Subject: Unattended drone dock, 60 a year

Hello,

We inspect solar parks and tank farms. We need an automatic docking box that launches our quadcopter, takes it back, and changes its battery and camera pod with nobody on site.

The drone weighs up to 12 kg. It is 425 mm high and 1,060 mm across its turning propellers, and it lands within 150 mm of its mark. Its four 20 mm legs stand 310 x 210 mm apart, on round feet 36 mm across and 19.5 mm high. The belly is 295 mm up. The battery (up to 4 kg) slides out forwards. The pod (up to 1.5 kg) then drops after a quarter turn. Both hang in carriers 90 mm wide and 95 mm deep, under a 116 mm flange. You may add handling features to the carriers' sides.

Each dock keeps three spare batteries on charge and two spare pods. The drone should be ready again five minutes after landing, with both changed.

Our plinths allow 1.7 x 2.2 m and 1.35 m height when shut, and 3.0 m width when open. The crane limit is 450 kg, drone and spares included. Each site gives 230 V and 2,200 W. If the mains fail, the dock must still take the drone in and shut.

It stands outdoors: IP54, -15 to 40 °C, 500 N/m² of snow on the shut roof. Batteries must stay between 10 and 35 °C. Staff walk past, so a closing roof must back off from a hand, and anyone outside must be able to stop the machine.

We can pay about €28,000 a dock without the drone, and €20,000 once for tooling. We come to you because you build special machines. You have machining, welding, sheet metal and assembly in house, and suppliers for castings, mouldings, pressings, printed parts, coatings and electronics.

Regards,
Head of flight operations

# The design

## What the drone's sizes and the plinth demand

The drone sweeps 1,060 mm and may land 150 mm off, so the landing place needs 1,360 mm of free width. The shell needs about 175 mm a side for posts, guides and skin. Landing inside the box would therefore take 1,360 + 350 = 1,710 mm with no clearance, and the plinth allows 1,700. The drone has to land at roof level, be centred there, and then go down.

| Question | Chosen | Alternative | Why it loses |
|---|---|---|---|
| Landing | deck lifted to the roof | fixed deck inside | 1,710 mm wide, as above |
| Roof | two leaves sliding 600 mm each | hinged leaves | upright, they leave a badly landed propeller 750 - 680 = 70 mm; folded flat, they fill the 3.0 m |
| | | one sliding leaf | twice the weight on twice the overhang |
| Lift | four screws at the sides | scissor under the deck | takes the room of the store |
| Reach | two stages of 300 mm | one stage of 600 mm | its rail is 722 mm long even when drawn in, against 422 |
| Shell | folded sheet, cast corners | moulded shell | large moulds would use up the €20,000 |

The shell becomes 1,500 x 1,950 x 1,192 mm. The store lies under the lowered deck and the changer in front of it. With the deck down at 630 mm, the drone's top is at 1,054 mm, 45 mm below the roof's ribs.

## A roof that seals but yields to a hand

Each leaf rides on two three-member stainless slides, rated 80 kg a pair. Snow gives 0.94 m² x 500 = 470 N and the leaf itself about 150 N, so 620 N of 785 N is used. Two 40 x 40 x 3 mm purlins carry the skin.

Hollow safety edges seal the seam and the sills, and flocked wiper lips the leaves' ends. The edges butt and are never dragged. Two edges of 1.25 m at 30 N/m ask 75 N, and a touch on one reverses the leaves. The rim of the rain gutter under the seam runs 12 mm ahead of the seam's safety edge, so it carries a contact strip of its own, 10 mm thick. A gutter reaching 25 mm would leave that strip only 2 mm before the other leaf's ribs and inner purlin, so it reaches 15 mm, still 4 mm past the edge that drips into it. A radio transmitter on each leaf saves a cable across the slides. The worm gear holds the leaf, so it needs no brake.

## Lifting level, then squaring up the drone

One servo drives four 20 x 5 ball screws through a single belt at 3:1, so the deck can't tilt by one motor lagging. One motor, drive and brake also serve the price better than four. Two profile rails take the side loads.

Two pairs of bars close on the legs. The cross bars run 20 mm above the deck, over feet 19.5 mm high, and so hold the drone down while the battery is pulled. Each pair has one screw with right-hand and left-hand threads. The carriers' legs rise through slots behind the bars, so a foot meets only smooth tube.

## Getting a battery past the deck

The changer moves sideways on a rack, up on a ball screw, and inward on the telescope. It works in the gap between deck and belly. To rise from the store it needs a way past the deck, so the deck's corners are clipped by 320 mm. At the parking station a battery passes the clipped edge by about 10 mm.

The fingers carry pins that enter holes in the carriers, so weight doesn't hang on friction. A rotary table turns the pod. The 10 mm steel arm twists enough to let a 4 kg battery droop about 0.6 mm at full reach; the rails add to that.

| Axis | Needs | Drive gives |
|---|---|---|
| Leaf | 75 N plus wipers | 6 N m / 0.020 m = 300 N |
| Lift | about 55 kg: 540 N | 2π x 1.27 x 3 / 0.005 = 4,790 N before losses, limited to 3,000 N |
| Centring | 0.5 x 12 x 9.81 = 59 N | 2π x 1.3 x 0.3 / 0.004 = 610 N for two bars |
| Traverse | about 35 kg at 1 m/s²: 35 N plus friction | 5 / 0.020 = 250 N |
| Height | about 15 kg: 147 N | 2π x 0.64 x 0.9 / 0.005 = 720 N |
| Reach, each stage | friction, and the battery's plug | 2π x 0.65 x 0.3 / 0.008 = 150 N |
| Pod lock | about 2 N m, to be tested | 3 N m |

Lift and height have brakes, because ball screws run back. Every profile rail ends in steel stops with polyurethane faces.

## Store, power and air

Four battery slots and three pod cradles hold three batteries and two pods. One of each stays free for what the drone brings. A ramp lifts the battery's flange, which drops 2 mm into a recess when its plug is home.

Of the four chargers, three work at a time and take 3 x 48 x 7 = 1,008 W and the controls 150 W. At 90 % supply efficiency that is 1,290 W, and 2,090 W with the 800 W heater. Charging must pause while the lift runs, and while the backup refills, for which only 110 W would be left. Two 24 V, 40 Ah packs in series give 1.9 kWh of backup.

## Making sixty a year

The corners are where three slopes meet, which folding can't make. Sand casting needs only four patterns for eight caps. The shell's other metal parts are folded or flat sheet. In 1.5 mm steel the 13 m² of skin would weigh 83 kg more than in 2 mm aluminium, and break the crane limit.

| Pieces | Material | Process, and what it asks |
|---|---|---|
| Frame tubes, rail and block seats | S235 | sawn, welded; seats milled and holes drilled afterwards, so weld distortion is cut away |
| Corner caps | A356 | sand-cast, 4 mm walls, screw seats milled |
| Shell rails, posts, leaf skins, panels | 5052, 2 mm | laser, folded where needed, coated |
| Pad frame, purlins, bars | 6063 tube | sawn, most drilled |
| Deck; lift cheeks | 5052, 3 and 4 mm | laser; cheeks folded |
| Bar carriers | S355, 4 mm | laser, folded |
| Motor, nut and chain brackets, shelf | S235 | laser, most folded, zinc plated |
| Bearing blocks, flanges, reach plates, fingers | 6061 | milled, turned, or cut from plate and bar |
| Racks, pinions | C45 | sawn or turned, toothed |
| Battery slots, pod cradles | acetal | cut from plate, recesses milled |
| Pinion guards | PA12 | printed, no tool |
| Insulation, panel gaskets | foam | laser-cut |

Motors, gearboxes, screws, rails, slides, bearings, belt, chargers, drives, air conditioner and seals are bought. One size of worm gearbox serves leaves, traverse and centring.

## Cables that follow moving bodies

Energy chains serve traverse, height, reach and lift. The upper reach motor moves only half as far, and has a coiled cord. The electrics hang on one plate that parts the rear bay from the hangar. Mains terminals sit beyond a partition.

## Assembly and service

The welded frame takes floor and feet, then store, changer, lift screws and belt. The finished pad is lowered over the screws, and the upper bearings close them. The equipment plate follows and is fitted out in place, then come the red skirt from below and the hood from above. Leaves are shimmed to the slides, because two weldments never match. All four panels unscrew from outside. A key switch locks the drives off.

## Against the brief

| Target | Verdict |
|---|---|
| 12 kg drone, 150 mm landing error | weight met: the lift needs 540 of 3,000 N; landing error met: feet reach 323 and 273 mm from the middle, open bars stand at 515 and 565; the 0.5 mm between cross bars and feet to be tested |
| Battery 4 kg, pod 1.5 kg | the drives suffice; droop, plug force and the pod's lock to be tested |
| Three batteries, two pods | met |
| Ready in 5 min | to be tested; travels and speeds give about 3 |
| Shut 1.7 x 2.2 x 1.35 m | met: 1.55 x 2.00 x 1.19 m over the stop buttons |
| Open 3.0 m | met: 2.70 m |
| 450 kg | estimated 372 kg, or 377 kg with the heaviest drone and spares, to be weighed |
| 230 V, 2,200 W | about 2,090 W with drives at rest and the backup full; charging pause to be tested |
| Mains failure | centring, lowering and shutting take 28 s, or 45 s if the dock must first open and raise the deck; to be tested on backup |
| IP54 | to be tested; a small weep stays open at each roof corner to drain the gutters, and must get a baffle that still lets their water out if dust or harmful water gets in; seals, slides and drives also to be tried at -15 and 40 °C |
| Battery temperature | to be tested; 13 m² x 2 W/m²K x 25 K = 650 W against 800 W of heat; at 40 °C the walls let in 13 x 2 x 5 = 130 W, and the heat of sun, chargers and supply has yet to be added and set against 900 W of cooling |
| Snow 500 N/m² | met: 620 of 785 N |
| Hand in the roof, stop from outside | stop met: a button on each of the four sides, since with two someone would have to walk round a corner; the front one sits at 940 mm, above the telescope's 762 mm; safety edges to be tested, and with them the strip on the gutter's rim |
| €28,000, €20,000 tooling | not costed, and both sums need quotes before release; served by sheet and sand castings, one lift motor and shared gearboxes |

I see four weak spots, and all but the third stay open. Nobody may stand on a leaf, since 1,000 N exceeds the slides' rating. Someone will climb up all the same, so before release each slide must be made to bear a person at the leaf's outer edge and half a leaf, 1,000 + 75 = 1,075 N, shut or open; what that asks of ribs, purlins and lintels, and adds in height and weight, has to be worked out. The battery's 10 mm at the deck corner needs careful setting; the errors of welds and rails and the arm's droop have to be added up, and the corner clipped further if they use up the gap. Long sheet edges must be brushed by hand. Weather sensing needs a separate pole, for which there is a socket; the buyer must still tell us whether each site can take one.

So the roof still misses one need: the model doesn't have slides that can bear a person yet.

design.py (build123d, millimetres) builds the pieces and their assembly, and ends with product, the parts list, where each made piece names the folder of its shop programs. Part 1 of 5:

FILE: design.py
"""Automatic drone dock: sliding roof, lift, centring pad, and a changer for batteries and pods."""

import contextlib
import functools
import math

from build123d import *


# ---- Shell
WIDTH, LENGTH, HEIGHT = 1500, 1950, 1180
SIDE, END = WIDTH / 2, LENGTH / 2
BOTTOM = 55  # underside of the shell
SKIN = 2  # aluminium sheet of rails, posts, panels and leaves
EDGE_BREAK = 0.3  # on cut edges that a hand can meet
STRIP_T, STRIP_TAPE = 8, 2  # foam tape under the plastic strips lets them grow in the sun
TOP = HEIGHT - STRIP_T  # red top, under the white strips
BEVEL = (125, 55)  # upright corners, along x and y
TOP_END_CHAMFER = (140, 57)  # inward, downward
TOP_SIDE_CHAMFER = (80, 85)
LOW_END_CHAMFER = (55, 55)
LOW_SIDE_CHAMFER = (50, 100)
FACET_DROP, FACET_KINK, FACET_TOP = 160, 555, 550  # upper corner facets: start below the roof, x at the kink and at the top
FOOT_FACET = (130, 170)  # lower corner facets: inward, upward
END_WINDOW = (517, 635, 423)  # half width, height of the middle, half height
SIDE_WINDOW = (806, 630, 356)
CLIP = 82  # clipped corners of the windows
PANEL_DEPTH, PANEL_GAP = 13, 2
GASKET_T, GASKET_SET, GASKET_W = 6, 4, 9  # soft closed-cell EPDM: free, squeezed, wide
REBATE = PANEL_DEPTH + SKIN + GASKET_SET
LEDGE, STUD_INSET = 30, 13
STUD_HOLE, STUD_L, NUT_HEAD_D = 7, 15, 12  # the heads of the rivet nuts stop the panels at GASKET_SET
PANEL_HOLE = 7.5  # lets a panel float round its screws
RIVET_NUT_THREAD = (4.3, 9.8)  # from and to, behind the face that holds it
EARTH_STUD_AT = (700, 780)  # y and z on the side panels
END_STUD_X, SIDE_STUD_Y, POST_STUD_Z = (-235, 0, 235), (-500, -250, 0, 250, 500), 120  # panel screws on the rails and posts
INSULATION_T, INSULATION_INSET, LEAF_INSULATION_T = 15, 34, 20
CAP_WALL, CAP_R, CAP_X = 4, 3, 435  # the corner caps are castings; the seams are welded and ground flush
LOW_CAP_X = 400  # the lower caps reach past the tip of their foot facet, and end in the section of the low end rail
SPOT_D, SPOT_DEEP = 16, 1.5  # milled seats for the caps' screws, wide enough for holes that are drilled after welding
POST_JOINT, SPLICE_H = 4, 40  # sealed joint under each post, and the strip that backs it
CORNER_POST_L = 2 * (SIDE_WINDOW[2] - CLIP) - POST_JOINT
CORNER_POST_Z = SIDE_WINDOW[1] + POST_JOINT / 2
OPENING_Y = 635  # inner edge of the roof strips
LIP_Z, SILL_Z, SILL_LIP_Z = 1147, 1094, 1060
SILL_BROW, SILL_FOOT_Z = (730, 1088.5), 1072  # the sill falls outward, and ends in a nose that the leaf's seal butts on
STRIP_X, STRIP_CLIP_Y = 635, 792
NOTCH, NOTCH_X = 45, 635  # depth of the scoop in each upper corner; x where its back wall starts
LAMP = (104, 70, 34)  # lamp in that wall: width above and below, height
LAMP_ALONG, LAMP_UP, LAMP_T = 42, 22, 2
SIGNAL_LAMP = (56, 18, 9)
FLOOR_X, FLOOR_Y = 667, 742
FLOOR_MAT, FLOOR_MATS_Y, DRAIN_X, DRAIN_D = (1140, 320), (-340, -15, 385), 450, 10
KEY_AT, GLAND_AT = (750, 570), (690, 335)  # y and z on the right panel
BUTTON_HOLE, GLAND_HOLE = 22.5, 20.5
REAR_STOP_AT, REAR_EARTH_AT = (330, 940), (440, 480)
REAR_PORTS = [("Antenna", (-300, 970)), ("Antenna", (100, 970)), ("Network socket", (200, 420)), ("Pole socket", (120, 420))]
GRILLE, GRILLE_HOLE, GRILLE_SCREWS = (300, 160, 11), (250, 130), (270, 100)
DUCT, DUCT_GASKET = (290, 150), (8, 6, 12)  # the cooler's mouths; their gasket: free, squeezed, wide

# ---- Frame of welded tube
TUBE, DEEP_TUBE = 40, 80
TUBE_WALL, THICK_WALL = 2.5, 4  # thin walls take M3 or rivet nuts; thick ones are tapped
SEAT_W, SEAT_T, BLOCK_SEAT_L = 25, 6, 26  # strips under the rails and bearing blocks, milled and drilled after welding
FRAME_X, FRAME_Y = 675, 750  # middles of the side and end beams
INNER_X, OUTER_X = FRAME_X - TUBE / 2, FRAME_X + TUBE / 2
BASE_LOW = BOTTOM + SKIN
BASE_TOP = BASE_LOW + TUBE
SEAT_X, TRACK_Z = INNER_X - SEAT_T, BASE_TOP + SEAT_T  # milled faces on the posts and on the base
EAVE_TOP = 1088
EAVE_LOW = EAVE_TOP - TUBE
LINTEL_Y, LINTEL_MITRE = OPENING_Y + CAP_WALL, 30
TRACK_Y, STORE_Y, MOTOR_BEAM_Y = -620, 170, 600  # cross beams
FOOT_AT, FOOT_PLATE, FOOT_PLATE_Z = (615, 540), (80, 8), BASE_LOW + 14
UNDER_X, UNDER_Y = 681, 757  # rows of screws under the base
SIDE_RAIL_SCREWS, END_RAIL_SCREWS = (-500, -170, 170, 500), (-350, 0, 350)
CAP_UNDER = ((UNDER_X, 700), (500, UNDER_Y))
CAP_LIP_SCREWS, LIP_SCREW_Z, SILL_SCREW_Z = (480, 600), 1154, 1072
FLOOR_SCREWS = (-520, 0, 520)

# ---- Roof
LEAF_Y, LEAF_SEAM, LEAF_FLANGE, LEAF_LIP = 629, 7, 33, 22
LEAF_END_T, LEAF_END_STEP = 3, 690  # end plates; beyond the slides they reach down to the lip
LEAF_RIM = (632, 642, 662, 12)  # raised outer edge: foot, crest from and to, height
LEAF_LOW = HEIGHT - TOP_SIDE_CHAMFER[1]
LEAF_TRAVEL, LEAF_OPEN = 600, 575
WIPER = (7, 9, 4.5)  # flocked lip along the leaves' ends: width, free height, and how far under the red top
WIPER_WALL, WIPER_SET = 1.5, 6.4  # its foot and lip; its height as it lies folded in the gap
EDGE_SEAL = (12, 14, 1, 5)  # hollow, under the leaf's lip: height, width, wall, corner
SEAL = (20, 10, 1, 2)  # hollow, in the seam, squeezed to LEAF_SEAM
SEAM_GUTTER = (15, 48, 615)  # reach under the other leaf, depth, half length
GUTTER_SEAL, GUTTER_LEAD = (10, 10, 1, 2), (-535, -41)  # contact strip on the gutter's rim, as the seals above; y and z of its lead
END_GUTTER = (670, 606, SILL_Z + 0.5, 1108, LIP_Z - 2)  # half length, inner wall; heights of floor, inner wall and back wall
SLIDE_L, SLIDE_H, SLIDE_T, SLIDE_X = 640, 45, 19, 20
RIB_LOW = LEAF_LOW + 4
SLIDE_Y, SLIDE_Z = LINTEL_Y - SKIN, RIB_LOW + SLIDE_H / 2
SHIM_T = 2  # shims are picked from sheet of 0.5 to 4 to suit the weldments
SLIDE_SCREWS = (30, 250, 450)  # along the fixed member
RIB_T, RIB_X, RIB_SCREWS = 6, (27, 715), (50, 240, 430, 620)
RIB_Y = SLIDE_Y - SLIDE_T - SHIM_T - RIB_T / 2
PURLIN, PURLIN_WALL, PURLIN_X = 40, 3, (RIB_X[0] + 20, 600)
MODULE, PINION_TEETH, BACKLASH = 2, 20, 0.15
PITCH_R, TOOTH_PITCH = MODULE * PINION_TEETH / 2, math.pi * MODULE
PINION_FACE, PINION_HUB, PINION_L, PINION_BORE, SET_SCREW_Z = 18, 24, 30, 12.02, 23
RACK, RACK_HOLE_UP = 20, 10.5  # square bar; its screws, above the pitch line
ROOF_RACK_TEETH, ROOF_RACK_X = 104, 320
ROOF_PINION = (610, 4, SLIDE_Z - RACK_HOLE_UP - PITCH_R)
ROOF_BRACKET_Z, ROOF_BRACKET_T = (995, 1030), 4
GUARD_WALL, GUARD_FOOT, GUARD_SCREWS = 3, 5, [(-9, -39), (9, -39)]
RIB_NOTCH = (24, 10)
TRANSMITTER, TRANSMITTER_Y, SEAM_LEAD, LIP_LEAD = (60, 30, 22), -550, (-621, -11), (734, -580)  # the safety edges' leads: y and z; x and y
WORM_BOX, WORM_OFFSET, WORM_HOLES = (70, 64, 45), 25, 36  # size 25 worm gearbox
WORM_SHAFT, WORM_SHAFT_L = 12, 35
SMALL_SERVO = (40, 100)

# ---- Guides: rail width, rail height, carriage top, carriage width and length, its holes along and across, their thread, rail screw, its pitch
GUIDE_20 = (20, 17.5, 30, 44, 78, 36, 32, 5, 5, 60)
GUIDE_15 = (15, 15, 24, 34, 62, 26, 26, 4, 4, 60)
GUIDE_LONG = (15, 15, 24, 34, 79, 34, 26, 4, 4, 60)
GUIDE_MINI = (15, 10, 16, 32, 60, 25, 25, 3, 3, 40)
RAIL_BORES = {5: (6, 9.5, 8.5), 4: (4.5, 7.5, 5.3), 3: (3.5, 6, 4.5)}  # rail screw -> hole, counterbore, its depth
BIG_BUFFER, SMALL_BUFFER = (18, 25, 22, 5, 14), (10, 28, 14, 3, 16)  # end stops: length, width, height, screw, between screws
TWIN_20, TWIN_MINI = 82, 62  # between two carriages on one rail

# ---- Lift
LIFT_TRAVEL, LIFT_POSE, LIFT_SPARE = 550, 90, 3  # the stops lie LIFT_SPARE beyond the working ends
SCREW_X, SCREW_Y = 600, 450
BLOCK_REACH = SEAT_X - SCREW_X  # from the seat of a bearing block to its axis
BLOCK_W, BLOCK_T, BLOCK_NOSE, BLOCK_CORNER, BLOCK_SCREW = 60, 22, 30, 15, 10
BEARING_D, SEAT_DEEP, RELIEF_D, COVER_T, COVER_SCREW = 35, 16, 29, 3, 24
SHAFT_PRESS, SEAT_PRESS = 0.01, 0.02  # bearings sit on k5 and in N7
SEAT_D = BEARING_D - SEAT_PRESS
BALL_D, BALL_LEAD, JOURNAL_D, JOURNAL_L, DRIVE_D, DRIVE_L = 20, 5, 15, 35, 12, 32
SUPPORT_W, COLLAR, LOCK_NUT = 11, (21, 7), (22, 8)  # the collar brings the square lock nut out of the block
BALL_NUT = (36, 51, 58, 10, 44, 47)  # body, length, flange, its thickness, flats, bolt circle
LIFT_THREAD = (171, 860)
BELT_Z, BELT_W, BELT_PITCH, BELT_LAND, BELT_BACK = 112, 15, 5, 0.57, 1.17  # HTD 5M
BIG_TEETH, SMALL_TEETH = 60, 20
PULLEY_W, PULLEY_HUB_L = 20, 12
IDLER_D, IDLER_W, IDLER_STUD, IDLER_STUD_L, IDLER_SHIFT = 30, 20, 8, 16, 6
SADDLE_Z, SADDLE_T, SADDLE_HALF, SADDLE_FOOT = 144, 5, 60, 82
SERVO, SERVO_PILOT, SERVO_PCD, SERVO_SHAFT, SERVO_SHAFT_L = 60, 50, 70, 14, 35
CHEEK_LOW, CHEEK_T, CHEEK_FLANGE_X, CHEEK_Y = 230, 4, 639, 490
LIFT_RAIL_L = LIFT_TRAVEL + 2 * LIFT_SPARE + TWIN_20 + GUIDE_20[4]
LIFT_RAIL_Z = CHEEK_LOW + 20 - LIFT_SPARE + LIFT_RAIL_L / 2
GUIDE_BRACKET_W, GUIDE_BRACKET_H, GUIDE_BRACKET_X = 80, 160, SEAT_X - GUIDE_20[2] - SHIM_T

# ---- Pad and centring, heights with the lift down
DECK_Z, DECK_T = 630, 3
PAD_X, PAD_Y, PAD_CLIP, DECK_BRIM = 546, 596, 320, 4  # outer faces of the pad's frame; a battery rises past the clipped corner
PAD_LOW = DECK_Z - DECK_T - TUBE
PAD_WALL, SPINE_WALL = 3, 5
HANGER_T, HANGER_W, HANGER_BEAM = 8, 70, (180, 25)  # the beam bridges the notches in the pad's edge
LEAD_D, LEAD_PITCH, LEAD_END = 16, 4, 12
END_WASHER = (5.3, 18, 4)
LEAD_NUT = (26, 23, 48, 8, 30, 38)  # body, length, flange, its thickness, flats, between screws
END_BEARING = (28, 8)
END_FLOAT = 2  # the far bearing slides this much each way in its seat
FLANGE_D, FLANGE_T, FLANGE_SEAT, FLANGE_BORE = 64, 16, (END_BEARING[0] + 0.02, END_BEARING[1] + 2 * END_FLOAT), 22
BAR, BAR_WALL, BAR_L, BAR_CRANK, BAR_SCREW_Y = 20, 2, 900, 71, 42
CARRIER_T, CARRIER_HALF, CARRIER_L, CARRIER_TAB = 4, 65, 54, 90
LEG_Y, LEG_W, LEG_BAND, LEG_SLOT, LEG_NOTCH = CARRIER_HALF - CARRIER_T / 2, 25, (4, 27), 7, 10  # band: from and to, under the deck's top
NOTCH_LOW = DECK_Z - LEG_BAND[1] - 2
BAR_BLOCK = (2 * (CARRIER_HALF - CARRIER_T) - 0.2, 15)  # length, thickness
SUNK_HEAD = {4: 8.4, 5: 9.3}  # ISO 14581
# each pair: where its bars close, their travel, their height over the deck, the screw below the frame, the frame's outer face
PAIR_X, PAIR_Y = (175, 350, 30, 49, PAD_X), (125, 450, 55, 73, PAD_Y)

# ---- Changer, x from the middle of the reach
TRAVERSE_TRAVEL, HEIGHT_TRAVEL, STAGE_TRAVEL, JAW_TRAVEL = 900, 500, 300, 15
PARK_X, TRAVERSE_SPARE = TRAVERSE_TRAVEL / 2, 10  # the stops lie TRAVERSE_SPARE beyond the end stations
TRACK_RAILS_Y, SLEDGE_FEET_X = (-FRAME_Y, TRACK_Y + 20), (-130, 8)
TRACK_RAIL_L = TRAVERSE_TRAVEL + 2 * TRAVERSE_SPARE + SLEDGE_FEET_X[1] - SLEDGE_FEET_X[0] + GUIDE_15[4]
TRACK_RAIL_X = sum(SLEDGE_FEET_X) / 2
SLEDGE_Z, SLEDGE_T, SLEDGE_X, SLEDGE_Y = TRACK_Z + GUIDE_15[2], 8, (-214, 35), (-775, -580)
TRACK_RACK_TEETH, TRACK_RACK_SCREWS = 152, (-440, -220, 0, 220, 440)
TRACK_PINION = (-20, -680)
MAST_X, MAST_Y, MAST_W, MAST_TOP, MAST_SPREAD = -160, -690, 120, 896, 38
MOTOR_SEAT_R = 5
HEIGHT_THREAD = (158, 800)
ARM_Z, ARM_T, ARM_Y, ARM_PLATE_W = 200, 10, (-765, -616), 60
HEIGHT_RAIL_L = HEIGHT_TRAVEL + TWIN_20 + GUIDE_20[4]
COUPLING, COUPLING_SCREWS = (32, 40), ((-10, DRIVE_D), (12, SERVO_SHAFT))  # height of each set screw, and its shaft
STAGE_Y, STAGE_L, STAGE_W, STAGE_T = -935, 444, 60, 10
STAGE_PITCH = STAGE_T + GUIDE_MINI[2]
STAGE_RAIL_L = STAGE_TRAVEL + TWIN_MINI + GUIDE_MINI[4]
STAGE_SCREWS_Y, STAGE_SCREW_X = (-750, -640), 22
STEPPER_X, STEPPER_Y, STEPPER_NUT_Y = 61, 64, 90  # the last two from the plate's back end
STEPPER, STEPPER_HOLES, STEPPER_PILOT, STEPPER_SCREW = (42, 60), 31, 22, (8, 8, 350)  # NEMA 17; Tr8 x 8
STEPPER_NUT = (10, 15, 25, 4, 18)  # body, length, flange, its thickness, between screws
BRACKET_T = 3
WRIST_Y, WRIST_BOX, WRIST_TABLE, WRIST_HOLES = -545, (70, 22), (64, 8), 44
GRIPPER, GRIPPER_HOLES, JAW, JAW_PINION_R = (90, 50, 30), 36, (26, 18, 4), 4
JAW_GRIP = JAW_TRAVEL - 2  # the pads meet a battery or pod before the jaws' stroke ends
FINGER_W, FINGER_T, FINGER_FOOT, FINGER_H, FINGER_PAD = 60, 8, 8, 39, (2, 24)
GRIP_PIN, GRIP_PIN_Y, GRIP_PIN_Z = (8, 18), 18, 18  # two pins in each finger enter the item, this far over its bottom
AT_DRONE, GRIP_RISE = 455, 40  # height of the changer under the drone; from there up to the grip

# ---- Energy chains: width, height, screw; their ends are CHAIN_END_L long
BIG_CHAIN, SMALL_CHAIN, CHAIN_END_L, CHAIN_END_T = (58, 20, 5), (30, 14, 4), 24, 3
TRACK_CHAIN = (-40, -543, 55)  # x of both ends at mid travel, y, radius
TROUGH_X, TROUGH_W, TROUGH_WALLS, TROUGH_SCREWS_X = (-570, 10), 70, (20, 70), (-555, -5)  # the tall wall screens the lift belt
HEIGHT_CHAIN = (-190, -96, -792, 440)  # x of the lugs on mast and arm, y, height of the fixed end
LIFT_CHAIN = (504, 400, 760, 360)  # x, y of the lug on the cheek, heights of the fixed and the moving end
REACH_CHAIN = (64, -560, -780, 245)  # x, y of the fixed and the moving end, height of the tray
CHAIN_LUG, CHAIN_LUG_AT, CHAIN_R = (60, 30, 5), 42, 38

# ---- Store and what it holds
ITEM_W, ITEM_H, ITEM_FLANGE = 90, 95, (116, 8)  # batteries and pods share one carrier size
POD_SPIGOT = (40, 6)  # centres the pod in the drone, and carries its contacts
BATTERY_KEY = (6, 12)  # a rib on one side, so that a battery goes in one way only
JAW_X = ITEM_W / 2 + JAW_TRAVEL - 29
BATTERY_L, BATTERY_Y = 200, -20
STATION_PITCH = TRAVERSE_TRAVEL / 6
BATTERY_X = [k * STATION_PITCH for k in (0, 1, 2, 3)]
POD_X = [k * STATION_PITCH for k in (-3, -2, -1)]
SHELF_Z, SHELF_T, SHELF_X, SHELF_Y = 450, 4, 525, (-143, 190)
STORE_POST_X, SHELF_SCREWS = 300, (-375, -75, 75, 375)
CRADLE_W, CRADLE_T, CRADLE_SINK, WAY_R = 144, 15, 2, 7  # the flanges drop into recesses, which keep them
WAY_W, WAY_FLARE, RECESS_W, RAMP = ITEM_W + 2, (4, 20), ITEM_FLANGE[0] + 3, (19, 5.5)
STORE_COVER_X, STORE_COVER_Y, STORE_COVER_LIP, STORE_SPACER = 530, (-150, 200), 13, (8, 21)
ITEM_TOP = CRADLE_T - CRADLE_SINK + ITEM_FLANGE[1]  # over the shelf
PLUG = (30, 10, 5)  # the battery's contact tongue
CHARGER = (90, 70, 34)
CRADLE_SCREW_X, CHARGER_Y = 65, 140
SENSOR, SENSOR_HOLES, SENSOR_SINK = (40, 20, 12), 24, 3.5
POD_SENSOR_Y, ROOF_SENSOR_AT = 60, (0, 1082)
ROOF_SENSOR_X = INNER_X - SKIN - SENSOR[2] / 2
DRONE_FEET, DRONE_BELLY, DRONE_ARM, DRONE_PROP = (155, 105), 295, 300, 460
DRONE_BATTERY_Y, DRONE_POD_Y = -165, 10
DRONE_FOOT = (36, PAIR_X[2] - BAR / 2 - 0.5)  # the cross bars close over the feet, and hold the drone down

# ---- Electrics behind the equipment plate: width, height, depth, and where they hang (x, z)
PLATE_Y, PLATE_X, PLATE_TOP, PLATE_T = LINTEL_Y + TUBE, 600, 1128, 2
PLATE_SCREWS, PLATE_SCREW_Z = (-560, -280, 0, 280, 560), 1115
LUG, SOCKET_H = 8, 8  # from a case to the screws of its lugs; height of its sockets
EARTH_AT = (560, 400)
CLINCH_NUT = (5.4, 7.9)  # M4: its hole, its body
COOLER, COOLER_AT = (360, 560, END - PANEL_DEPTH - SKIN - DUCT_GASKET[1] - PLATE_Y - PLATE_T), (-290, 625)
BACKUP, BACKUP_AT = (250, 170, 170), [(-440, 215), (-150, 215)]
SUPPLY, SUPPLY_AT = (280, 127, 64), (170, 200)
CONVERTER, CONVERTER_AT = (160, 97, 38), (450, 200)
DRIVE, DRIVE_AT = (40, 140, 90), [(70 * k, 640) for k in range(7)]
STEP_DRIVE, STEP_DRIVE_AT = (60, 140, 90), (510, 640)
COMPUTER, COMPUTER_AT, COMPUTER_PLUGS = (200, 130, 60), (40, 840), 7
HAT_RAIL_L, HAT_RAIL_AT = 480, (280, 390)
MODULES = {  # width, x; the 230 V side lies beyond the partition
    "Surge arrester": (36, 480), "Breaker": (36, 435), "Mains terminals": (36, 390), "Partition": (4, 360),
    "Terminals": (72, 300), "Contactor": (45, 210), "Battery breaker": (18, 170), "Safety relay": (22.5, 140), "Edge relay": (22.5, 105),
}
BOARD, BOARD_AT, STANDOFF, STANDOFF_D = (160, 100, 1.6), (330, 860), 8, 4.2
BOARD_SCREWS = [(74 * i, 44 * j) for i in (-1, 0, 1) for j in (-1, 1)]
BOARD_ROWS = (
    ("supply", "drives", "key", "stop", "computer"),
    ("right roof", "lamp 1", "lamp 2", "work light", "lift low", "lift high", "pod 1", "pod 2", "pod 3", "lamp 3", "lamp 4", "left roof"),
)
BOARD_PLUGS = {name: (round(126.5 * (k / (len(row) - 1) - 0.5), 1), y) for row, y in zip(BOARD_ROWS, (-35, 35)) for k, name in enumerate(row)}
GROMMET_HOLE, GROMMET_AT = 40, [(560, 1030), (-560, 1030), (560, 490), (250, 490), (90, 490)]
LIGHT, LIGHT_AT = (480, 120, 12), (-70, 985)  # the work light on the hangar's rear wall


# ======== Modelling helpers
X, Y, Z = Vector(1, 0, 0), Vector(0, 1, 0), Vector(0, 0, 1)
BOTH = (1, -1)
ON = (Align.CENTER, Align.CENTER, Align.MIN)
UNDER = (Align.CENTER, Align.CENTER, Align.MAX)
CLEAR = {3: 3.4, 4: 4.5, 5: 5.5, 6: 6.6, 8: 9}  # ISO 273 clearance holes
PITCH = {3: 0.5, 4: 0.7, 5: 0.8, 6: 1, 8: 1.25, 12: 1.75}


def block(xs, ys, zs, mode=Mode.ADD):
    """A box between two x, two y and two z."""
    with Locations((sum(xs) / 2, sum(ys) / 2, sum(zs) / 2)):
        Box(abs(xs[1] - xs[0]), abs(ys[1] - ys[0]), abs(zs[1] - zs[0]), mode=mode)


def pins(points, d, length, way=Z, mode=Mode.ADD):
    """Round bosses that stand on the points."""
    with Locations(*[Plane(Vector(p), z_dir=way) for p in points]):
        Cylinder(d / 2, length, align=ON, mode=mode)


def holes(points, d, depth, face=Z):
    """Holes from points on a face that looks toward `face`."""
    pins(points, d, depth, -face, Mode.SUBTRACT)


def sunk_holes(points, d, depth, face=Z):
    """Holes for countersunk screws."""
    holes(points, CLEAR[d], depth, face)
    with Locations(*[Plane(Vector(p), z_dir=-face) for p in points]):
        Cone(SUNK_HEAD[d] / 2, d / 2, (SUNK_HEAD[d] - d) / 2, align=ON, mode=Mode.SUBTRACT)


def square(along, across=None, z=0, at=(0, 0)):
    """The four points of a rectangular hole pattern."""
    return [(at[0] + i * along / 2, at[1] + j * (across or along) / 2, z) for i in BOTH for j in BOTH]


def bend_radius(t):
    return t if t < 3 else t + 1


def folded(points, t):
    """Section of a folded sheet: the points are the corners of one face, and the metal lies to their left."""
    face = [Vector(p) for p in points]
    left = [Z.cross(b - a).normalized() for a, b in zip(face, face[1:])]
    back = [p + (m + n) * (t / (1 + m.dot(n))) for p, m, n in zip(face, left[:1] + left, left + left[-1:])]
    with BuildSketch() as section:
        Polygon(*[(p.X, p.Y) for p in face + back[::-1]], align=None)
        for k in range(1, len(face) - 1):
            outer, inner = (face[k], back[k]) if left[k - 1].cross(left[k]).Z > 0 else (back[k], face[k])
            fillet(section.vertices().sort_by_distance(inner)[0], bend_radius(t))
            fillet(section.vertices().sort_by_distance(outer)[0], bend_radius(t) + t)
    return section.sketch


def brushed(blank, t):
    """A cut sheet, t thick, with the edges of its outline broken on both sides."""
    with BuildPart() as sheet:
        add(blank)
        normals = {}
        for face in sheet.faces():
            for edge in face.edges().filter_by(GeomType.LINE):
                normals.setdefault(edge, []).append(face.normal_at(edge.center()))
        corners = [edge for edge, (a, *b) in normals.items() if b and abs(a.dot(b[0])) < 0.01]
        chamfer([edge for edge in corners if abs(edge.length - t) > 0.01], EDGE_BREAK)
    return sheet.part


def octagon(half_w, half_h, clip, inset=0):
    """A rectangle with clipped corners, drawn in by `inset` all round."""
    with BuildSketch() as outline:
        Rectangle(2 * (half_w - inset), 2 * (half_h - inset))
        chamfer(outline.vertices(), clip - inset * (2 - math.sqrt(2)))
    return outline.sketch


def tube(length, w=TUBE, h=TUBE, wall=TUBE_WALL, mitre=0):
    """Box tube along x about its middle, w along y and h along z. Mitred ends leave the underside the longer."""
    with BuildPart() as bar:
        with BuildSketch(Plane.YZ):
            RectangleRounded(w, h, wall + 1)
            RectangleRounded(w - 2 * wall, h - 2 * wall, 1, mode=Mode.SUBTRACT)
        extrude(amount=length / 2 + h / 2 * math.tan(math.radians(mitre)), both=True)
        for s in BOTH if mitre else ():
            split(bisect_by=Plane((s * length / 2, 0, 0), z_dir=(s, 0, math.tan(math.radians(mitre)))), keep=Keep.BOTTOM)
    return bar.part


def rail_holes(size, length, every=1):
    """Where a guide rail's holes lie, from its middle; every=2 gives those that are screwed, 120 apart, which is enough for these loads."""
    step = size[9] * (2 if size[9] == 60 else 3)
    count = int((length - 30) // step)
    span, step = count * step, step if every > 1 else size[9]
    return [k * step - span / 2 for k in range(round(span / step) + 1)]


def buffer_holes(length, buffer):
    """The screws of the end stops, along and across a rail."""
    return square(length + buffer[0], buffer[4])


def rail_seat(size, length, buffer, middle, along, face, depth):
    """Tapped holes for a guide rail, and for the stop at each of its ends."""
    holes([Vector(middle) + along * u for u in rail_holes(size, length, 2)], size[8], depth, face)
    holes([Vector(middle) + along * u + face.cross(along) * v for u, v, _ in buffer_holes(length, buffer)], buffer[3], depth, face)


# ======== Shell. Rails, posts and caps have their origin at the outer corner of the box that they round off.
def window_studs(window, along_rails):
    """Panel screws about the window's middle: on the rails, the posts and the caps."""
    half_w, middle, half_h = window
    corner = CLIP / 2 + round(STUD_INSET / math.sqrt(2))
    rails = [(u, s * (half_h - STUD_INSET)) for s in BOTH for u in along_rails]
    posts = [(i * (half_w - STUD_INSET), CORNER_POST_Z + j * POST_STUD_Z - middle) for i in BOTH for j in BOTH]
    return rails + posts + [(i * (half_w - corner), j * (half_h - corner)) for i in BOTH for j in BOTH]


END_STUDS, SIDE_STUDS = window_studs(END_WINDOW, END_STUD_X), window_studs(SIDE_WINDOW, SIDE_STUD_Y)


def make_top_end_rail():
    edge, lip = END_WINDOW[1] + END_WINDOW[2] - TOP, OPENING_Y - END
    section = [(-REBATE, edge - LEDGE), (-REBATE, edge), (0, edge), (0, -TOP_END_CHAMFER[1]), (-TOP_END_CHAMFER[0], 0), (lip, 0), (lip, LIP_Z - TOP)]
    with BuildPart() as rail:
        extrude(Plane.YZ * folded(section, SKIN), amount=CAP_X, both=True)
        holes([(x, -REBATE, edge - STUD_INSET) for x in END_STUD_X], STUD_HOLE, SKIN, Y)
        holes([(x, lip, LIP_SCREW_Z - TOP) for x in END_RAIL_SCREWS], CLEAR[5], SKIN, -Y)
    return rail.part


def low_end_rail_blank():
    edge = END_WINDOW[1] - END_WINDOW[2] - BOTTOM
    section = [(FLOOR_Y + 1 - END, 0), (-LOW_END_CHAMFER[0], 0), (0, LOW_END_CHAMFER[1]), (0, edge), (-REBATE, edge), (-REBATE, edge + LEDGE)]
    with BuildPart() as rail:
        extrude(Plane.YZ * folded(section, SKIN), amount=LOW_CAP_X, both=True)
        holes([(x, -REBATE, edge + STUD_INSET) for x in END_STUD_X], STUD_HOLE, SKIN, Y)
        holes([(x, UNDER_Y - END, 0) for x in END_RAIL_SCREWS], CLEAR[5], SKIN, -Z)
    return rail.part


def make_low_end_rail():
    return brushed(low_end_rail_blank(), SKIN)


def make_top_side_rail():
    edge, lip = SIDE_WINDOW[1] + SIDE_WINDOW[2] - SILL_Z, INNER_X - SKIN - SIDE
    nose = [(0, SILL_FOOT_Z - SILL_Z), (SILL_BROW[0] - SIDE, SILL_BROW[1] - SILL_Z)]
    section = [(-REBATE, edge - LEDGE), (-REBATE, edge), (0, edge), *nose, (lip, 0), (lip, SILL_LIP_Z - SILL_Z)]
    with BuildPart() as rail:
        extrude(Plane.XZ * folded(section, SKIN), amount=OPENING_Y, both=True)
        holes([(-REBATE, y, edge - STUD_INSET) for y in SIDE_STUD_Y], STUD_HOLE, SKIN, X)
        holes([(lip, y, SILL_SCREW_Z - SILL_Z) for y in SIDE_RAIL_SCREWS], CLEAR[5], SKIN, -X)
        holes([(lip, ROOF_SENSOR_AT[0] + s * SENSOR_HOLES / 2, ROOF_SENSOR_AT[1] - SILL_Z) for s in BOTH], CLEAR[3], SKIN, -X)
    return rail.part


def low_side_rail_blank():
    edge = SIDE_WINDOW[1] - SIDE_WINDOW[2] - BOTTOM
    section = [(FLOOR_X + 1 - SIDE, 0), (-LOW_SIDE_CHAMFER[0], 0), (0, LOW_SIDE_CHAMFER[1]), (0, edge), (-REBATE, edge), (-REBATE, edge + LEDGE)]
    with BuildPart() as rail:
        extrude(Plane.XZ * folded(section, SKIN), amount=OPENING_Y, both=True)
        holes([(-REBATE, y, edge + STUD_INSET) for y in SIDE_STUD_Y], STUD_HOLE, SKIN, X)
        holes([(UNDER_X - SIDE, y, 0) for y in SIDE_RAIL_SCREWS], CLEAR[5], SKIN, -Z)
    return rail.part


def make_low_side_rail():
    return brushed(low_side_rail_blank(), SKIN)


POST_SIDE, POST_END = SIDE_WINDOW[0] - END, END_WINDOW[0] - SIDE
POST_SECTION = [(-REBATE, POST_SIDE - LEDGE), (-REBATE, POST_SIDE), (0, POST_SIDE), (0, -BEVEL[1]), (-BEVEL[0], 0), (POST_END, 0), (POST_END, -REBATE), (POST_END - LEDGE, -REBATE)]


def make_corner_post():
    with BuildPart() as post:
        extrude(folded(POST_SECTION, SKIN), amount=CORNER_POST_L / 2, both=True)
        holes([(-REBATE, POST_SIDE - STUD_INSET, s * POST_STUD_Z) for s in BOTH], STUD_HOLE, SKIN, X)
        holes([(POST_END - STUD_INSET, -REBATE, s * POST_STUD_Z) for s in BOTH], STUD_HOLE, SKIN, Y)
    return post.part


def make_post_sealant():
    with BuildPart() as bead:
        extrude(folded(POST_SECTION, SKIN), amount=POST_JOINT / 2, both=True)
    return bead.part


def make_post_splice():  # stands inside the lower cap, and backs the joint
    short = CAP_WALL * math.tan(math.atan2(*BEVEL) / 2), CAP_WALL * math.tan(math.atan2(*BEVEL[::-1]) / 2)
    section = [(-CAP_WALL, POST_SIDE + 10), (-CAP_WALL, -BEVEL[1] - short[0]), (-BEVEL[0] - short[1], -CAP_WALL), (POST_END + 10, -CAP_WALL)]
    with BuildPart() as splice:
        extrude(folded(section, SKIN), amount=SPLICE_H / 2, both=True)
    return splice.part


BEVEL_WAY = Vector(BEVEL[0], -BEVEL[1], 0).normalized()
SHOULDER, KINK = Vector(SIDE - BEVEL[0], END, HEIGHT - FACET_DROP), Vector(FACET_KINK, END, TOP - TOP_END_CHAMFER[1])


def facet(a, b, along, level):
    """The plane through a and b that holds the direction `along`, looking outward; about the corner at the height `level`."""
    a, b = (Vector(p) - Vector(SIDE, END, level) for p in (a, b))
    normal = (b - a).cross(along).normalized()
    return Plane(a, x_dir=along, z_dir=normal if normal.X + normal.Y > 0 else -normal)


def upper_facets():
    return [
        facet(KINK, (FACET_TOP, END - TOP_END_CHAMFER[0], TOP), BEVEL_WAY, TOP),
        facet(KINK, (0, END - TOP_END_CHAMFER[0], TOP), X, TOP),
        facet((SIDE, 0, LEAF_LOW), (SIDE - TOP_SIDE_CHAMFER[0], 0, HEIGHT), Y, TOP),
    ]


def scoop_facets():
    """Back wall, floor and flank of the scoop in an upper corner."""
    foot = SHOULDER + (Z - Z.cross(BEVEL_WAY)) * NOTCH
    foot += BEVEL_WAY * ((NOTCH_X - foot.X) / BEVEL_WAY.X)
    return [facet(foot, foot + Z, BEVEL_WAY, TOP), facet(SHOULDER, foot, BEVEL_WAY, TOP), facet(SHOULDER, foot, (KINK - SHOULDER).normalized(), TOP).offset(-CAP_R)]


def lower_facets():
    shoulder = Vector(SIDE - BEVEL[0], END, BOTTOM + FOOT_FACET[1])
    return [
        facet(shoulder, shoulder - Z.cross(BEVEL_WAY) * FOOT_FACET[0] - Z * FOOT_FACET[1], BEVEL_WAY, BOTTOM),
        facet((0, END, BOTTOM + LOW_END_CHAMFER[1]), (0, END - LOW_END_CHAMFER[0], BOTTOM), X, BOTTOM),
        facet((SIDE, 0, BOTTOM + LOW_SIDE_CHAMFER[1]), (SIDE - LOW_SIDE_CHAMFER[0], 0, BOTTOM), Y, BOTTOM),
    ]


def corner_body(facets, level, up, wall, rounded=True):
    """The solid corner of the box with its window rebates, `wall` smaller all round."""
    reach = SIDE_WINDOW[1] + up * (SIDE_WINDOW[2] - CLIP) - level
    rail_end = (CAP_X if up > 0 else LOW_CAP_X) - SIDE
    with BuildPart() as scoop:
        Box(LENGTH, LENGTH, LENGTH)
        for plane in scoop_facets():
            split(bisect_by=plane.offset(-wall), keep=Keep.TOP)
    with BuildPart() as body:
        block((rail_end, -wall), (OPENING_Y - END, -wall), (reach, -wall if up > 0 else SKIN - CAP_WALL + wall))
        for plane in facets + [facet((SIDE - BEVEL[0], END, 0), (SIDE - BEVEL[0], END, 1), BEVEL_WAY, level)]:
            split(bisect_by=plane.offset(-wall), keep=Keep.BOTTOM)
        if up > 0:
            add(scoop.part, mode=Mode.SUBTRACT)
        for plane, (half_w, middle, half_h) in ((Plane((-SIDE, 0, 0), -X, Y), END_WINDOW), (Plane((0, -END, 0), Y, X), SIDE_WINDOW)):
            plane = plane.location * Pos(0, middle - level)
            extrude(plane * octagon(half_w, half_h, CLIP, -wall), amount=-REBATE - wall, mode=Mode.SUBTRACT)
        if rounded:
            seams = (Plane.YZ.offset(rail_end), Plane.XZ.offset(END - OPENING_Y), Plane.XY.offset(reach))
            fillet([edge for edge in body.edges() if all(abs(seam.to_local_coords(edge.center()).Z) > 0.01 for seam in seams)], CAP_R)
    return body.part


@functools.cache
def corner_shell(upper):
    """A hollow corner with the ledges and stud holes of both panels."""
    facets, level, up = (upper_facets(), TOP, 1) if upper else (lower_facets(), BOTTOM, -1)
    with BuildPart() as cap:
        add(corner_body(facets, level, up, 0))
        add(corner_body(facets, level, up, CAP_WALL), mode=Mode.SUBTRACT)
        for plane, (half_w, middle, half_h), studs in ((Plane((-SIDE, 0, 0), -X, Y), END_WINDOW, END_STUDS), (Plane((0, -END, 0), Y, X), SIDE_WINDOW, SIDE_STUDS)):
            with BuildSketch(Plane(plane.location * Pos(0, middle - level, -REBATE))):
                add(octagon(half_w, half_h, CLIP, LEDGE))
                with Locations(*studs[-4:]):
                    Circle(STUD_HOLE / 2)
            extrude(amount=-CAP_WALL, mode=Mode.SUBTRACT)
    return cap.part


def lamp_plane():
    wall = scoop_facets()[0]
    return Plane(wall.origin + Z * LAMP_UP + BEVEL_WAY * LAMP_ALONG, -BEVEL_WAY, wall.z_dir)


def lamp_outline(grow):
    with BuildSketch() as outline:
        top, low, high = (v / 2 + grow for v in LAMP)
        Polygon((-low, -high), (low, -high), (top, high), (-top, high), align=None)
        fillet(outline.vertices(), 2)
    return outline.sketch


UPPER_SEATS = [(x - SIDE, OPENING_Y - END, LIP_SCREW_Z - TOP) for x in CAP_LIP_SCREWS]
LOWER_SEATS = [(x - SIDE, y - END, SKIN - CAP_WALL) for x, y in CAP_UNDER]


@functools.cache
def upper_casting():
    lip = OPENING_Y - END
    with BuildPart() as cheek:  # closes the cap toward the leaf, and hooks over the lintel
        add(corner_body(upper_facets(), TOP, 1, 0))
        with BuildSketch(Plane.XZ.offset(-lip)):
            gutter, eave, low = END_GUTTER[0] + 2, OUTER_X + 2, EAVE_TOP + 1
            edge = [(0, LIP_Z), (gutter, LIP_Z), (gutter, low), (eave, low), (eave, SILL_FOOT_Z - 2), (SIDE, SILL_FOOT_Z - 2)]
            Polygon((-SIDE, 0), *[(x - SIDE, z - TOP) for x, z in edge], (0, 0), align=None)
        extrude(amount=-CAP_WALL, mode=Mode.INTERSECT)
    with BuildPart() as cap:
        add(corner_shell(True))
        add(cheek.part)
        extrude(lamp_plane().offset(-CAP_WALL / 2) * lamp_outline(3), amount=-CAP_WALL)
        extrude(lamp_plane() * lamp_outline(0.3), amount=-LAMP_T, mode=Mode.SUBTRACT)
        extrude(lamp_plane() * lamp_outline(-5), amount=-2 * CAP_WALL, mode=Mode.SUBTRACT)
    return cap.part


def upper_cap(hand):
    with BuildPart() as cap:
        add(upper_casting())
        holes(UPPER_SEATS, SPOT_D, SPOT_DEEP, -Y)
        for x, y, z in UPPER_SEATS:  # the seats run out at the cheek's edge
            block((x - SPOT_D / 2, x + SPOT_D / 2), (y, y + SPOT_DEEP), (z - SPOT_D, z), Mode.SUBTRACT)
        holes(UPPER_SEATS, CLEAR[5], CAP_WALL, -Y)
        if hand < 0:
            mirror(about=Plane.YZ, mode=Mode.REPLACE)
    return cap.part


@functools.cache
def lower_casting():
    with BuildPart() as cap:
        add(corner_shell(False))
        block((-SIDE, FLOOR_X + 1 - SIDE), (-END, FLOOR_Y + 1 - END), (SKIN - CAP_WALL, SKIN), Mode.SUBTRACT)  # room for the floor
    return cap.part


def lower_cap(hand):
    with BuildPart() as cap:
        add(lower_casting())
        holes(LOWER_SEATS, SPOT_D, SPOT_DEEP, -Z)
        holes(LOWER_SEATS, CLEAR[5], CAP_WALL, -Z)
        if hand < 0:
            mirror(about=Plane.YZ, mode=Mode.REPLACE)
    return cap.part


def make_upper_cap_right():
    return upper_cap(1)


def make_upper_cap_left():
    return upper_cap(-1)


def make_lower_cap_right():
    return lower_cap(1)


def make_lower_cap_left():
    return lower_cap(-1)


def make_lamp_lens():
    with BuildPart() as lens:
        extrude(lamp_outline(0), amount=-LAMP_T)
    return lens.part


def strip_outline():
    half = [(STRIP_X, 0), (STRIP_X, STRIP_CLIP_Y - OPENING_Y), (FACET_TOP, END - TOP_END_CHAMFER[0] - OPENING_Y)]
    with BuildSketch() as outline:
        Polygon(*half, *[(-x, y) for x, y in half[::-1]], align=None)
        fillet(outline.vertices(), 3)
    return outline.sketch


def make_roof_strip():
    with BuildPart() as strip:
        extrude(strip_outline(), amount=STRIP_T - STRIP_TAPE, dir=Z)
    return strip.part


def make_strip_tape():
    with BuildPart() as tape:
        extrude(strip_outline(), amount=STRIP_TAPE, dir=Z)
        block((40 - FACET_TOP, FACET_TOP - 40), (40, STRIP_CLIP_Y - OPENING_Y), (0, STRIP_TAPE), Mode.SUBTRACT)
    return tape.part


DRAINS = [(s * DRAIN_X, y) for s in BOTH for y in FLOOR_MATS_Y]
TROUGH_SCREWS = [(x, TRACK_CHAIN[1]) for x in TROUGH_SCREWS_X]


def chain_holes(chain, z=0):
    """The screws of a chain's end, which lies along x."""
    return [(0, s * chain[0] / 4, z) for s in BOTH]


TRACK_CHAIN_HOLES = [(TRACK_CHAIN[0], TRACK_CHAIN[1] + v) for _, v, _ in chain_holes(BIG_CHAIN)]


def floor_blank():
    with BuildPart() as floor:
        with BuildSketch():
            Rectangle(2 * FLOOR_X, 2 * FLOOR_Y)
            with Locations(*[(x, y) for x in FLOOR_SCREWS for y in (TRACK_Y, STORE_Y, MOTOR_BEAM_Y)], *TROUGH_SCREWS, *TRACK_CHAIN_HOLES):
                Circle(CLEAR[5] / 2, mode=Mode.SUBTRACT)
            with GridLocations(2 * FOOT_AT[0], 2 * FOOT_AT[1], 2, 2):
                Circle(7, mode=Mode.SUBTRACT)
            with Locations(*DRAINS):
                Circle(DRAIN_D / 2, mode=Mode.SUBTRACT)
        extrude(amount=SKIN)
    return floor.part


def make_floor():
    return brushed(floor_blank(), SKIN)


def make_floor_insulation():
    with BuildPart() as mat:
        Box(*FLOOR_MAT, INSULATION_T, align=ON)
        holes([(s * DRAIN_X, 0, INSULATION_T) for s in BOTH], 30, INSULATION_T)
    return mat.part


# Panels, gaskets and insulation lie about the middle of their window, with +z outward and +y up.
def window_sheet(window, inset, t):
    with BuildPart() as sheet:
        extrude(octagon(window[0], window[2], CLIP, inset), amount=t)
    return sheet.part


def side_fittings(z):
    return [[(y, height - SIDE_WINDOW[1], z)] for y, height in (KEY_AT, GLAND_AT)]


def on_panel(window, side, at_):
    return side * at_[0], at_[1] - window[1]


EARTH_STUDS = {"Right panel": on_panel(SIDE_WINDOW, 1, EARTH_STUD_AT), "Left panel": on_panel(SIDE_WINDOW, -1, EARTH_STUD_AT), "Rear panel": on_panel(END_WINDOW, -1, REAR_EARTH_AT)}


def panel(name, window, studs):
    """All four come off from outside. Those round the mains bay have an earth stud."""
    with BuildPart() as sheet:
        add(window_sheet(window, PANEL_GAP, SKIN))
        holes([(u, v, SKIN) for u, v in studs], PANEL_HOLE, SKIN)
        if name in EARTH_STUDS:
            holes([(*EARTH_STUDS[name], SKIN)], 5, SKIN)
        for point, bore in zip(side_fittings(SKIN), (BUTTON_HOLE, GLAND_HOLE)) if window is SIDE_WINDOW else ():
            holes(point, bore, SKIN)
    return sheet.part


def make_front_panel():
    with BuildPart() as sheet:
        add(panel("Front panel", END_WINDOW, END_STUDS))
        holes([(*STOP_ON_PANEL, SKIN)], BUTTON_HOLE, SKIN)  # as high as the rear one, and so above the changer's path
    return sheet.part


def make_right_panel():
    with BuildPart() as sheet:
        add(panel("Right panel", SIDE_WINDOW, SIDE_STUDS))
        holes([(*RIGHT_STOP, SKIN)], BUTTON_HOLE, SKIN)
    return sheet.part


def make_left_panel():
    return panel("Left panel", SIDE_WINDOW, SIDE_STUDS)


COOLER_ON_PANEL, STOP_ON_PANEL = on_panel(END_WINDOW, -1, COOLER_AT), on_panel(END_WINDOW, -1, REAR_STOP_AT)
RIGHT_STOP = on_panel(SIDE_WINDOW, -1, KEY_AT)  # at the front, as the key is at the rear
PORTS_ON_PANEL = [(name, on_panel(END_WINDOW, -1, place)) for name, place in REAR_PORTS]
GRILLES = [(COOLER_ON_PANEL[0], COOLER_ON_PANEL[1] + s * COOLER[1] / 4) for s in BOTH]  # condenser air, in and out


def make_rear_panel():
    with BuildPart() as sheet:
        add(panel("Rear panel", END_WINDOW, END_STUDS))
        with BuildSketch():
            with Locations(*GRILLES):
                RectangleRounded(*GRILLE_HOLE, 5)
        extrude(amount=SKIN, mode=Mode.SUBTRACT)
        holes([p for middle in GRILLES for p in square(*GRILLE_SCREWS, SKIN, middle)], CLINCH_NUT[0], SKIN)
        holes([(*STOP_ON_PANEL, SKIN)], BUTTON_HOLE, SKIN)
        holes([(*point, SKIN) for _, point in PORTS_ON_PANEL], GLAND_HOLE, SKIN)
    return sheet.part


def make_duct_gasket():  # parts the condenser's air from the bay
    thick, _, wide = DUCT_GASKET
    with BuildPart() as frame:
        with BuildSketch():
            RectangleRounded(DUCT[0] + 2 * wide, DUCT[1] + 2 * wide, wide)
            Rectangle(*DUCT, mode=Mode.SUBTRACT)
        extrude(amount=thick)
    return frame.part


def gasket(window):  # lies inside the row of screws
    with BuildPart() as frame:
        add(window_sheet(window, LEDGE - 1 - GASKET_W, GASKET_T))
        add(window_sheet(window, LEDGE - 1, GASKET_T), mode=Mode.SUBTRACT)
    return frame.part


def make_end_gasket():
    return gasket(END_WINDOW)


def make_side_gasket():
    return gasket(SIDE_WINDOW)


def make_front_insulation():
    with BuildPart() as slab:
        add(window_sheet(END_WINDOW, INSULATION_INSET, INSULATION_T))
        holes([(*STOP_ON_PANEL, INSULATION_T)], 60, INSULATION_T)
    return slab.part


def make_rear_insulation():
    with BuildPart() as slab:
        add(window_sheet(END_WINDOW, INSULATION_INSET, INSULATION_T))
        with BuildSketch():
            with Locations(COOLER_ON_PANEL):
                RectangleRounded(COOLER[0] + 10, COOLER[1] + 10, 5)
        extrude(amount=INSULATION_T, mode=Mode.SUBTRACT)
        holes([(*point, INSULATION_T) for point in (STOP_ON_PANEL, *[p for _, p in PORTS_ON_PANEL])], 60, INSULATION_T)
        holes([(EARTH_STUDS["Rear panel"][0], EARTH_STUDS["Rear panel"][1] - 20, INSULATION_T)], 70, INSULATION_T)
    return slab.part


def make_side_insulation():
    with BuildPart() as slab:
        add(window_sheet(SIDE_WINDOW, INSULATION_INSET, INSULATION_T))
        for at in side_fittings(INSULATION_T):
            holes(at, 80, INSULATION_T)
        holes([(s * EARTH_STUD_AT[0], EARTH_STUD_AT[1] - SIDE_WINDOW[1] - 20, INSULATION_T) for s in BOTH], 80, INSULATION_T)
        holes([(*RIGHT_STOP, INSULATION_T)], 80, INSULATION_T)
    return slab.part


# ======== Roof. A leaf's pieces have their origin on the seam, at the height of the roof.
def leaf_section():
    foot, crest, brow, rise = LEAF_RIM
    return [(SIDE - LEAF_LIP, -TOP_SIDE_CHAMFER[1]), (SIDE, -TOP_SIDE_CHAMFER[1]), (brow, rise), (crest, rise), (foot, 0), (LEAF_SEAM, 0), (LEAF_SEAM, -LEAF_FLANGE)]


def leaf_skin_blank():
    with BuildPart() as skin:
        extrude(Plane.XZ * folded(leaf_section(), SKIN), amount=LEAF_Y, both=True)
        holes([(LEAF_SEAM, *SEAM_LEAD)], CLEAR[4], SKIN, -X)
        holes([(*LIP_LEAD, -TOP_SIDE_CHAMFER[1])], CLEAR[4], SKIN, -Z)
    return skin.part


def make_leaf_skin():
    return brushed(leaf_skin_blank(), SKIN)


def leaf_end_blank():
    """Welded into the end of the skin and ground flush; the wiper runs on its face."""
    low = SKIN - TOP_SIDE_CHAMFER[1]
    with BuildSketch() as outline:
        Polygon(*leaf_section(), (LEAF_END_STEP, -LEAF_FLANGE), (LEAF_END_STEP, low), (SIDE - LEAF_LIP, low), align=None)
        add(folded(leaf_section(), SKIN), mode=Mode.SUBTRACT)
    with BuildPart() as plate:
        extrude(Plane.XZ * outline.faces().sort_by(SortBy.AREA)[-1], amount=LEAF_END_T / 2, both=True)
    return plate.part


def make_leaf_end():
    return brushed(leaf_end_blank(), LEAF_END_T)

def seam_gutter_blank():  # on the left leaf; it takes what drips from the seam to the end gutters
    reach, deep, half = SEAM_GUTTER
    with BuildPart() as gutter:
        extrude(Plane.XZ * folded([(-reach, -LEAF_FLANGE - 3), (-reach, -deep), (LEAF_SEAM + 2 * SKIN, -deep), (LEAF_SEAM + 2 * SKIN, -LEAF_FLANGE / 2)], SKIN), amount=half, both=True)
        holes([(-reach, *GUTTER_LEAD)], CLEAR[4], reach + LEAF_SEAM + 2 * SKIN, -X)  # the strip's lead, potted in both walls
    return gutter.part


def make_seam_gutter():
    return brushed(seam_gutter_blank(), SKIN)


def end_gutter_blank():
    """Under the slides, and open at both ends over the sills. Origin on the lintel's face, level with the slides."""
    half, inner, floor, low, high = END_GUTTER
    section = [(y - LINTEL_Y, z - SLIDE_Z) for y, z in ((inner, low), (inner, floor), (LINTEL_Y, floor), (LINTEL_Y, high))]
    with BuildPart() as gutter:
        extrude(Plane.YZ * folded(section, SKIN), amount=half, both=True)
        holes([(s * (SLIDE_X + u), 0, 0) for s in BOTH for u in SLIDE_SCREWS], CLEAR[5], SKIN, Y)
    return gutter.part


def make_end_gutter():
    return brushed(end_gutter_blank(), SKIN)


def leaf_rib_blank():
    """The roof sensor looks up at the middle rib, and finds its one notch when the leaf is open."""
    (start, tip), low = RIB_X, RIB_LOW - HEIGHT
    foot, crest, brow, rise = LEAF_RIM
    fall = (rise + TOP_SIDE_CHAMFER[1]) * (tip - brow + 2) / (SIDE - brow)
    with BuildPart() as rib:
        with BuildSketch(Plane.XZ):
            Polygon((start, low), (tip, low), (tip, rise - 3 - round(fall)), (brow - 2, rise - 3), (crest + 2, rise - 3), (foot + 3, -SKIN), (start, -SKIN), align=None)
            with Locations(*[(x, -SKIN) for x in PURLIN_X]):
                Rectangle(PURLIN + 0.4, 2 * PURLIN, mode=Mode.SUBTRACT)
            with Locations(*[(x, SLIDE_Z - HEIGHT) for x in RIB_SCREWS]):
                Circle(CLEAR[5] / 2, mode=Mode.SUBTRACT)
            with Locations((ROOF_SENSOR_X - LEAF_TRAVEL, low)):
                RectangleRounded(RIB_NOTCH[0], 2 * RIB_NOTCH[1], 3, mode=Mode.SUBTRACT)
        extrude(amount=RIB_T / 2, both=True)
    return rib.part


def make_leaf_rib():
    return brushed(leaf_rib_blank(), RIB_T)


def make_purlin():  # one length, let into the three ribs
    return tube(2 * RIB_Y + RIB_T, PURLIN, PURLIN, PURLIN_WALL)


def make_slide_shim():
    with BuildPart() as shim:
        block((RIB_SCREWS[0] - 15, RIB_SCREWS[-1] + 15), (-12, 12), (0, SHIM_T))
        holes([(x, 0, SHIM_T) for x in RIB_SCREWS], CLEAR[6], SHIM_T)
    return shim.part


def make_leaf_insulation():
    with BuildPart() as slab:
        Box(PURLIN_X[1] - PURLIN_X[0] - PURLIN - 12, RIB_Y - RIB_T - 24, LEAF_INSULATION_T, align=UNDER)
    return slab.part


def hollow_seal(size, half):
    """Along y, about its middle."""
    high, wide, wall, r = size
    with BuildPart() as seal:
        with BuildSketch(Plane.XZ):
            RectangleRounded(wide, high, r)
            RectangleRounded(wide - 2 * wall, high - 2 * wall, r - wall, mode=Mode.SUBTRACT)
        extrude(amount=half, both=True)
    return seal.part


def on_slope(inset, z):
    """The point at the height z that lies `inset` under the roof's side slope, about the red top."""
    run = TOP_SIDE_CHAMFER[0] / TOP_SIDE_CHAMFER[1]
    return SIDE - (z - LEAF_LOW) * run - inset * math.hypot(1, run), z - TOP


def wiper_lip(edge, side, fold):
    """A foot on y = 0, and a lip toward `side` that folds inward (1) or outward (-1). `edge` gives its path at an inset."""
    wide, free, under = WIPER
    root = under + (wide - WIPER_WALL) * (fold < 0)
    lean = fold * math.sqrt((free - WIPER_WALL) ** 2 - (WIPER_SET - WIPER_WALL) ** 2)
    with BuildPart() as seal:
        with BuildSketch(Plane.XZ):
            Polygon(*edge(under), *edge(under + wide)[::-1], align=None)
        extrude(amount=WIPER_WALL, dir=Y * side)
        for height, inset in ((WIPER_WALL, root), (WIPER_SET, root + lean)):
            with BuildSketch(Plane.XZ.offset(-side * height)):
                Polygon(*edge(inset), *edge(inset + WIPER_WALL)[::-1], align=None)
        loft(ruled=True)
    return seal.part


def make_wiper_seal():
    """Along the top of the opening and down both slopes, to just over the slides."""
    half = lambda inset: [on_slope(inset, TOP - inset), on_slope(inset, LIP_Z)]
    return wiper_lip(lambda inset: [(-x, z) for x, z in half(inset)[::-1]] + half(inset), -1, 1)


def corner_seal(side):
    """On the leaf's end, beyond the slides: with the roof shut it carries the wiper on down the slope."""
    return wiper_lip(lambda inset: [on_slope(inset, LIP_Z), on_slope(inset, LEAF_LOW + SKIN)], side, -1)


def make_corner_seal_right():
    return corner_seal(1)


def make_corner_seal_left():
    return corner_seal(-1)


# ======== Frame. Every tube lies along x about its middle
HALF_TUBE = TUBE / 2
POST_L, POST_Z = EAVE_LOW - BASE_TOP, (EAVE_LOW + BASE_TOP) / 2
LIFT_BLOCKS_Z = (LIFT_THREAD[0] - BLOCK_T / 2, LIFT_THREAD[1] + SUPPORT_W - SEAT_DEEP + BLOCK_T / 2)
LIFT_SENSORS_Z = (CHEEK_LOW, CHEEK_LOW + LIFT_TRAVEL)
STORE_POST_L = SHELF_Z - SHELF_T - TUBE - BASE_TOP
TRACK_RACK_Y = TRACK_PINION[1] + PITCH_R


EAVE_Z, LINTEL_Z = EAVE_LOW + HALF_TUBE, EAVE_TOP + DEEP_TUBE / 2
RIVET_NUTS = {  # tube -> the faces that take rivet nuts, with their places
    "Base side beam": [(-Z, [(u, FRAME_X - UNDER_X, -HALF_TUBE) for u in (*SIDE_RAIL_SCREWS, -CAP_UNDER[0][1], CAP_UNDER[0][1])])],
    "Cross beam": [(Z, [(s * SADDLE_FOOT, 0, HALF_TUBE) for s in BOTH]), (-Z, [(u, 0, -HALF_TUBE) for u in FLOOR_SCREWS])],
    "Eave beam": [(Y, [(u, HALF_TUBE, SILL_SCREW_Z - EAVE_Z) for u in SIDE_RAIL_SCREWS])],
    "Lintel": [
        (-Y, [(s * x, -HALF_TUBE, LIP_SCREW_Z - LINTEL_Z) for s in BOTH for x in CAP_LIP_SCREWS]),
        (-Y, [(s * (SLIDE_X + u), -HALF_TUBE, SLIDE_Z - LINTEL_Z) for s in BOTH for u in SLIDE_SCREWS]),
        (Y, [(u, HALF_TUBE, PLATE_SCREW_Z - LINTEL_Z) for u in PLATE_SCREWS]),
    ],
    "Store beam": [(Z, [(u, 0, HALF_TUBE) for u in SHELF_SCREWS])],
}


def rivet_holes(name):
    for face, points in (RIVET_NUTS | PAD_RIVET_NUTS)[name]:
        holes(points, STUD_HOLE, SPINE_WALL, face)


def make_base_side_beam():
    with BuildPart() as beam:
        add(tube(2 * FRAME_Y + TUBE))
        rivet_holes("Base side beam")
    return beam.part


def make_base_end_beam():
    with BuildPart() as beam:
        add(tube(2 * INNER_X, wall=THICK_WALL))
        rail_seat(GUIDE_15, TRACK_RAIL_L, BIG_BUFFER, (TRACK_RAIL_X, 0, HALF_TUBE), X, Z, THICK_WALL)
        holes([(u, FRAME_Y - UNDER_Y, -HALF_TUBE) for u in (*END_RAIL_SCREWS, -CAP_UNDER[1][0], CAP_UNDER[1][0])], 5, THICK_WALL, -Z)
    return beam.part


def make_track_beam():
    with BuildPart() as beam:
        add(tube(2 * INNER_X, DEEP_TUBE, wall=THICK_WALL))
        rail_seat(GUIDE_15, TRACK_RAIL_L, BIG_BUFFER, (TRACK_RAIL_X, TRACK_RAILS_Y[1] - TRACK_Y, HALF_TUBE), X, Z, THICK_WALL)
        holes([(TRACK_PINION[0] + u, TRACK_RACK_Y + RACK_HOLE_UP - TRACK_Y, HALF_TUBE) for u in TRACK_RACK_SCREWS], 5, THICK_WALL)
        holes([(u, 0, -HALF_TUBE) for u in FLOOR_SCREWS], 5, THICK_WALL, -Z)
    return beam.part


def make_cross_beam():
    with BuildPart() as beam:
        add(tube(2 * INNER_X))
        rivet_holes("Cross beam")
    return beam.part
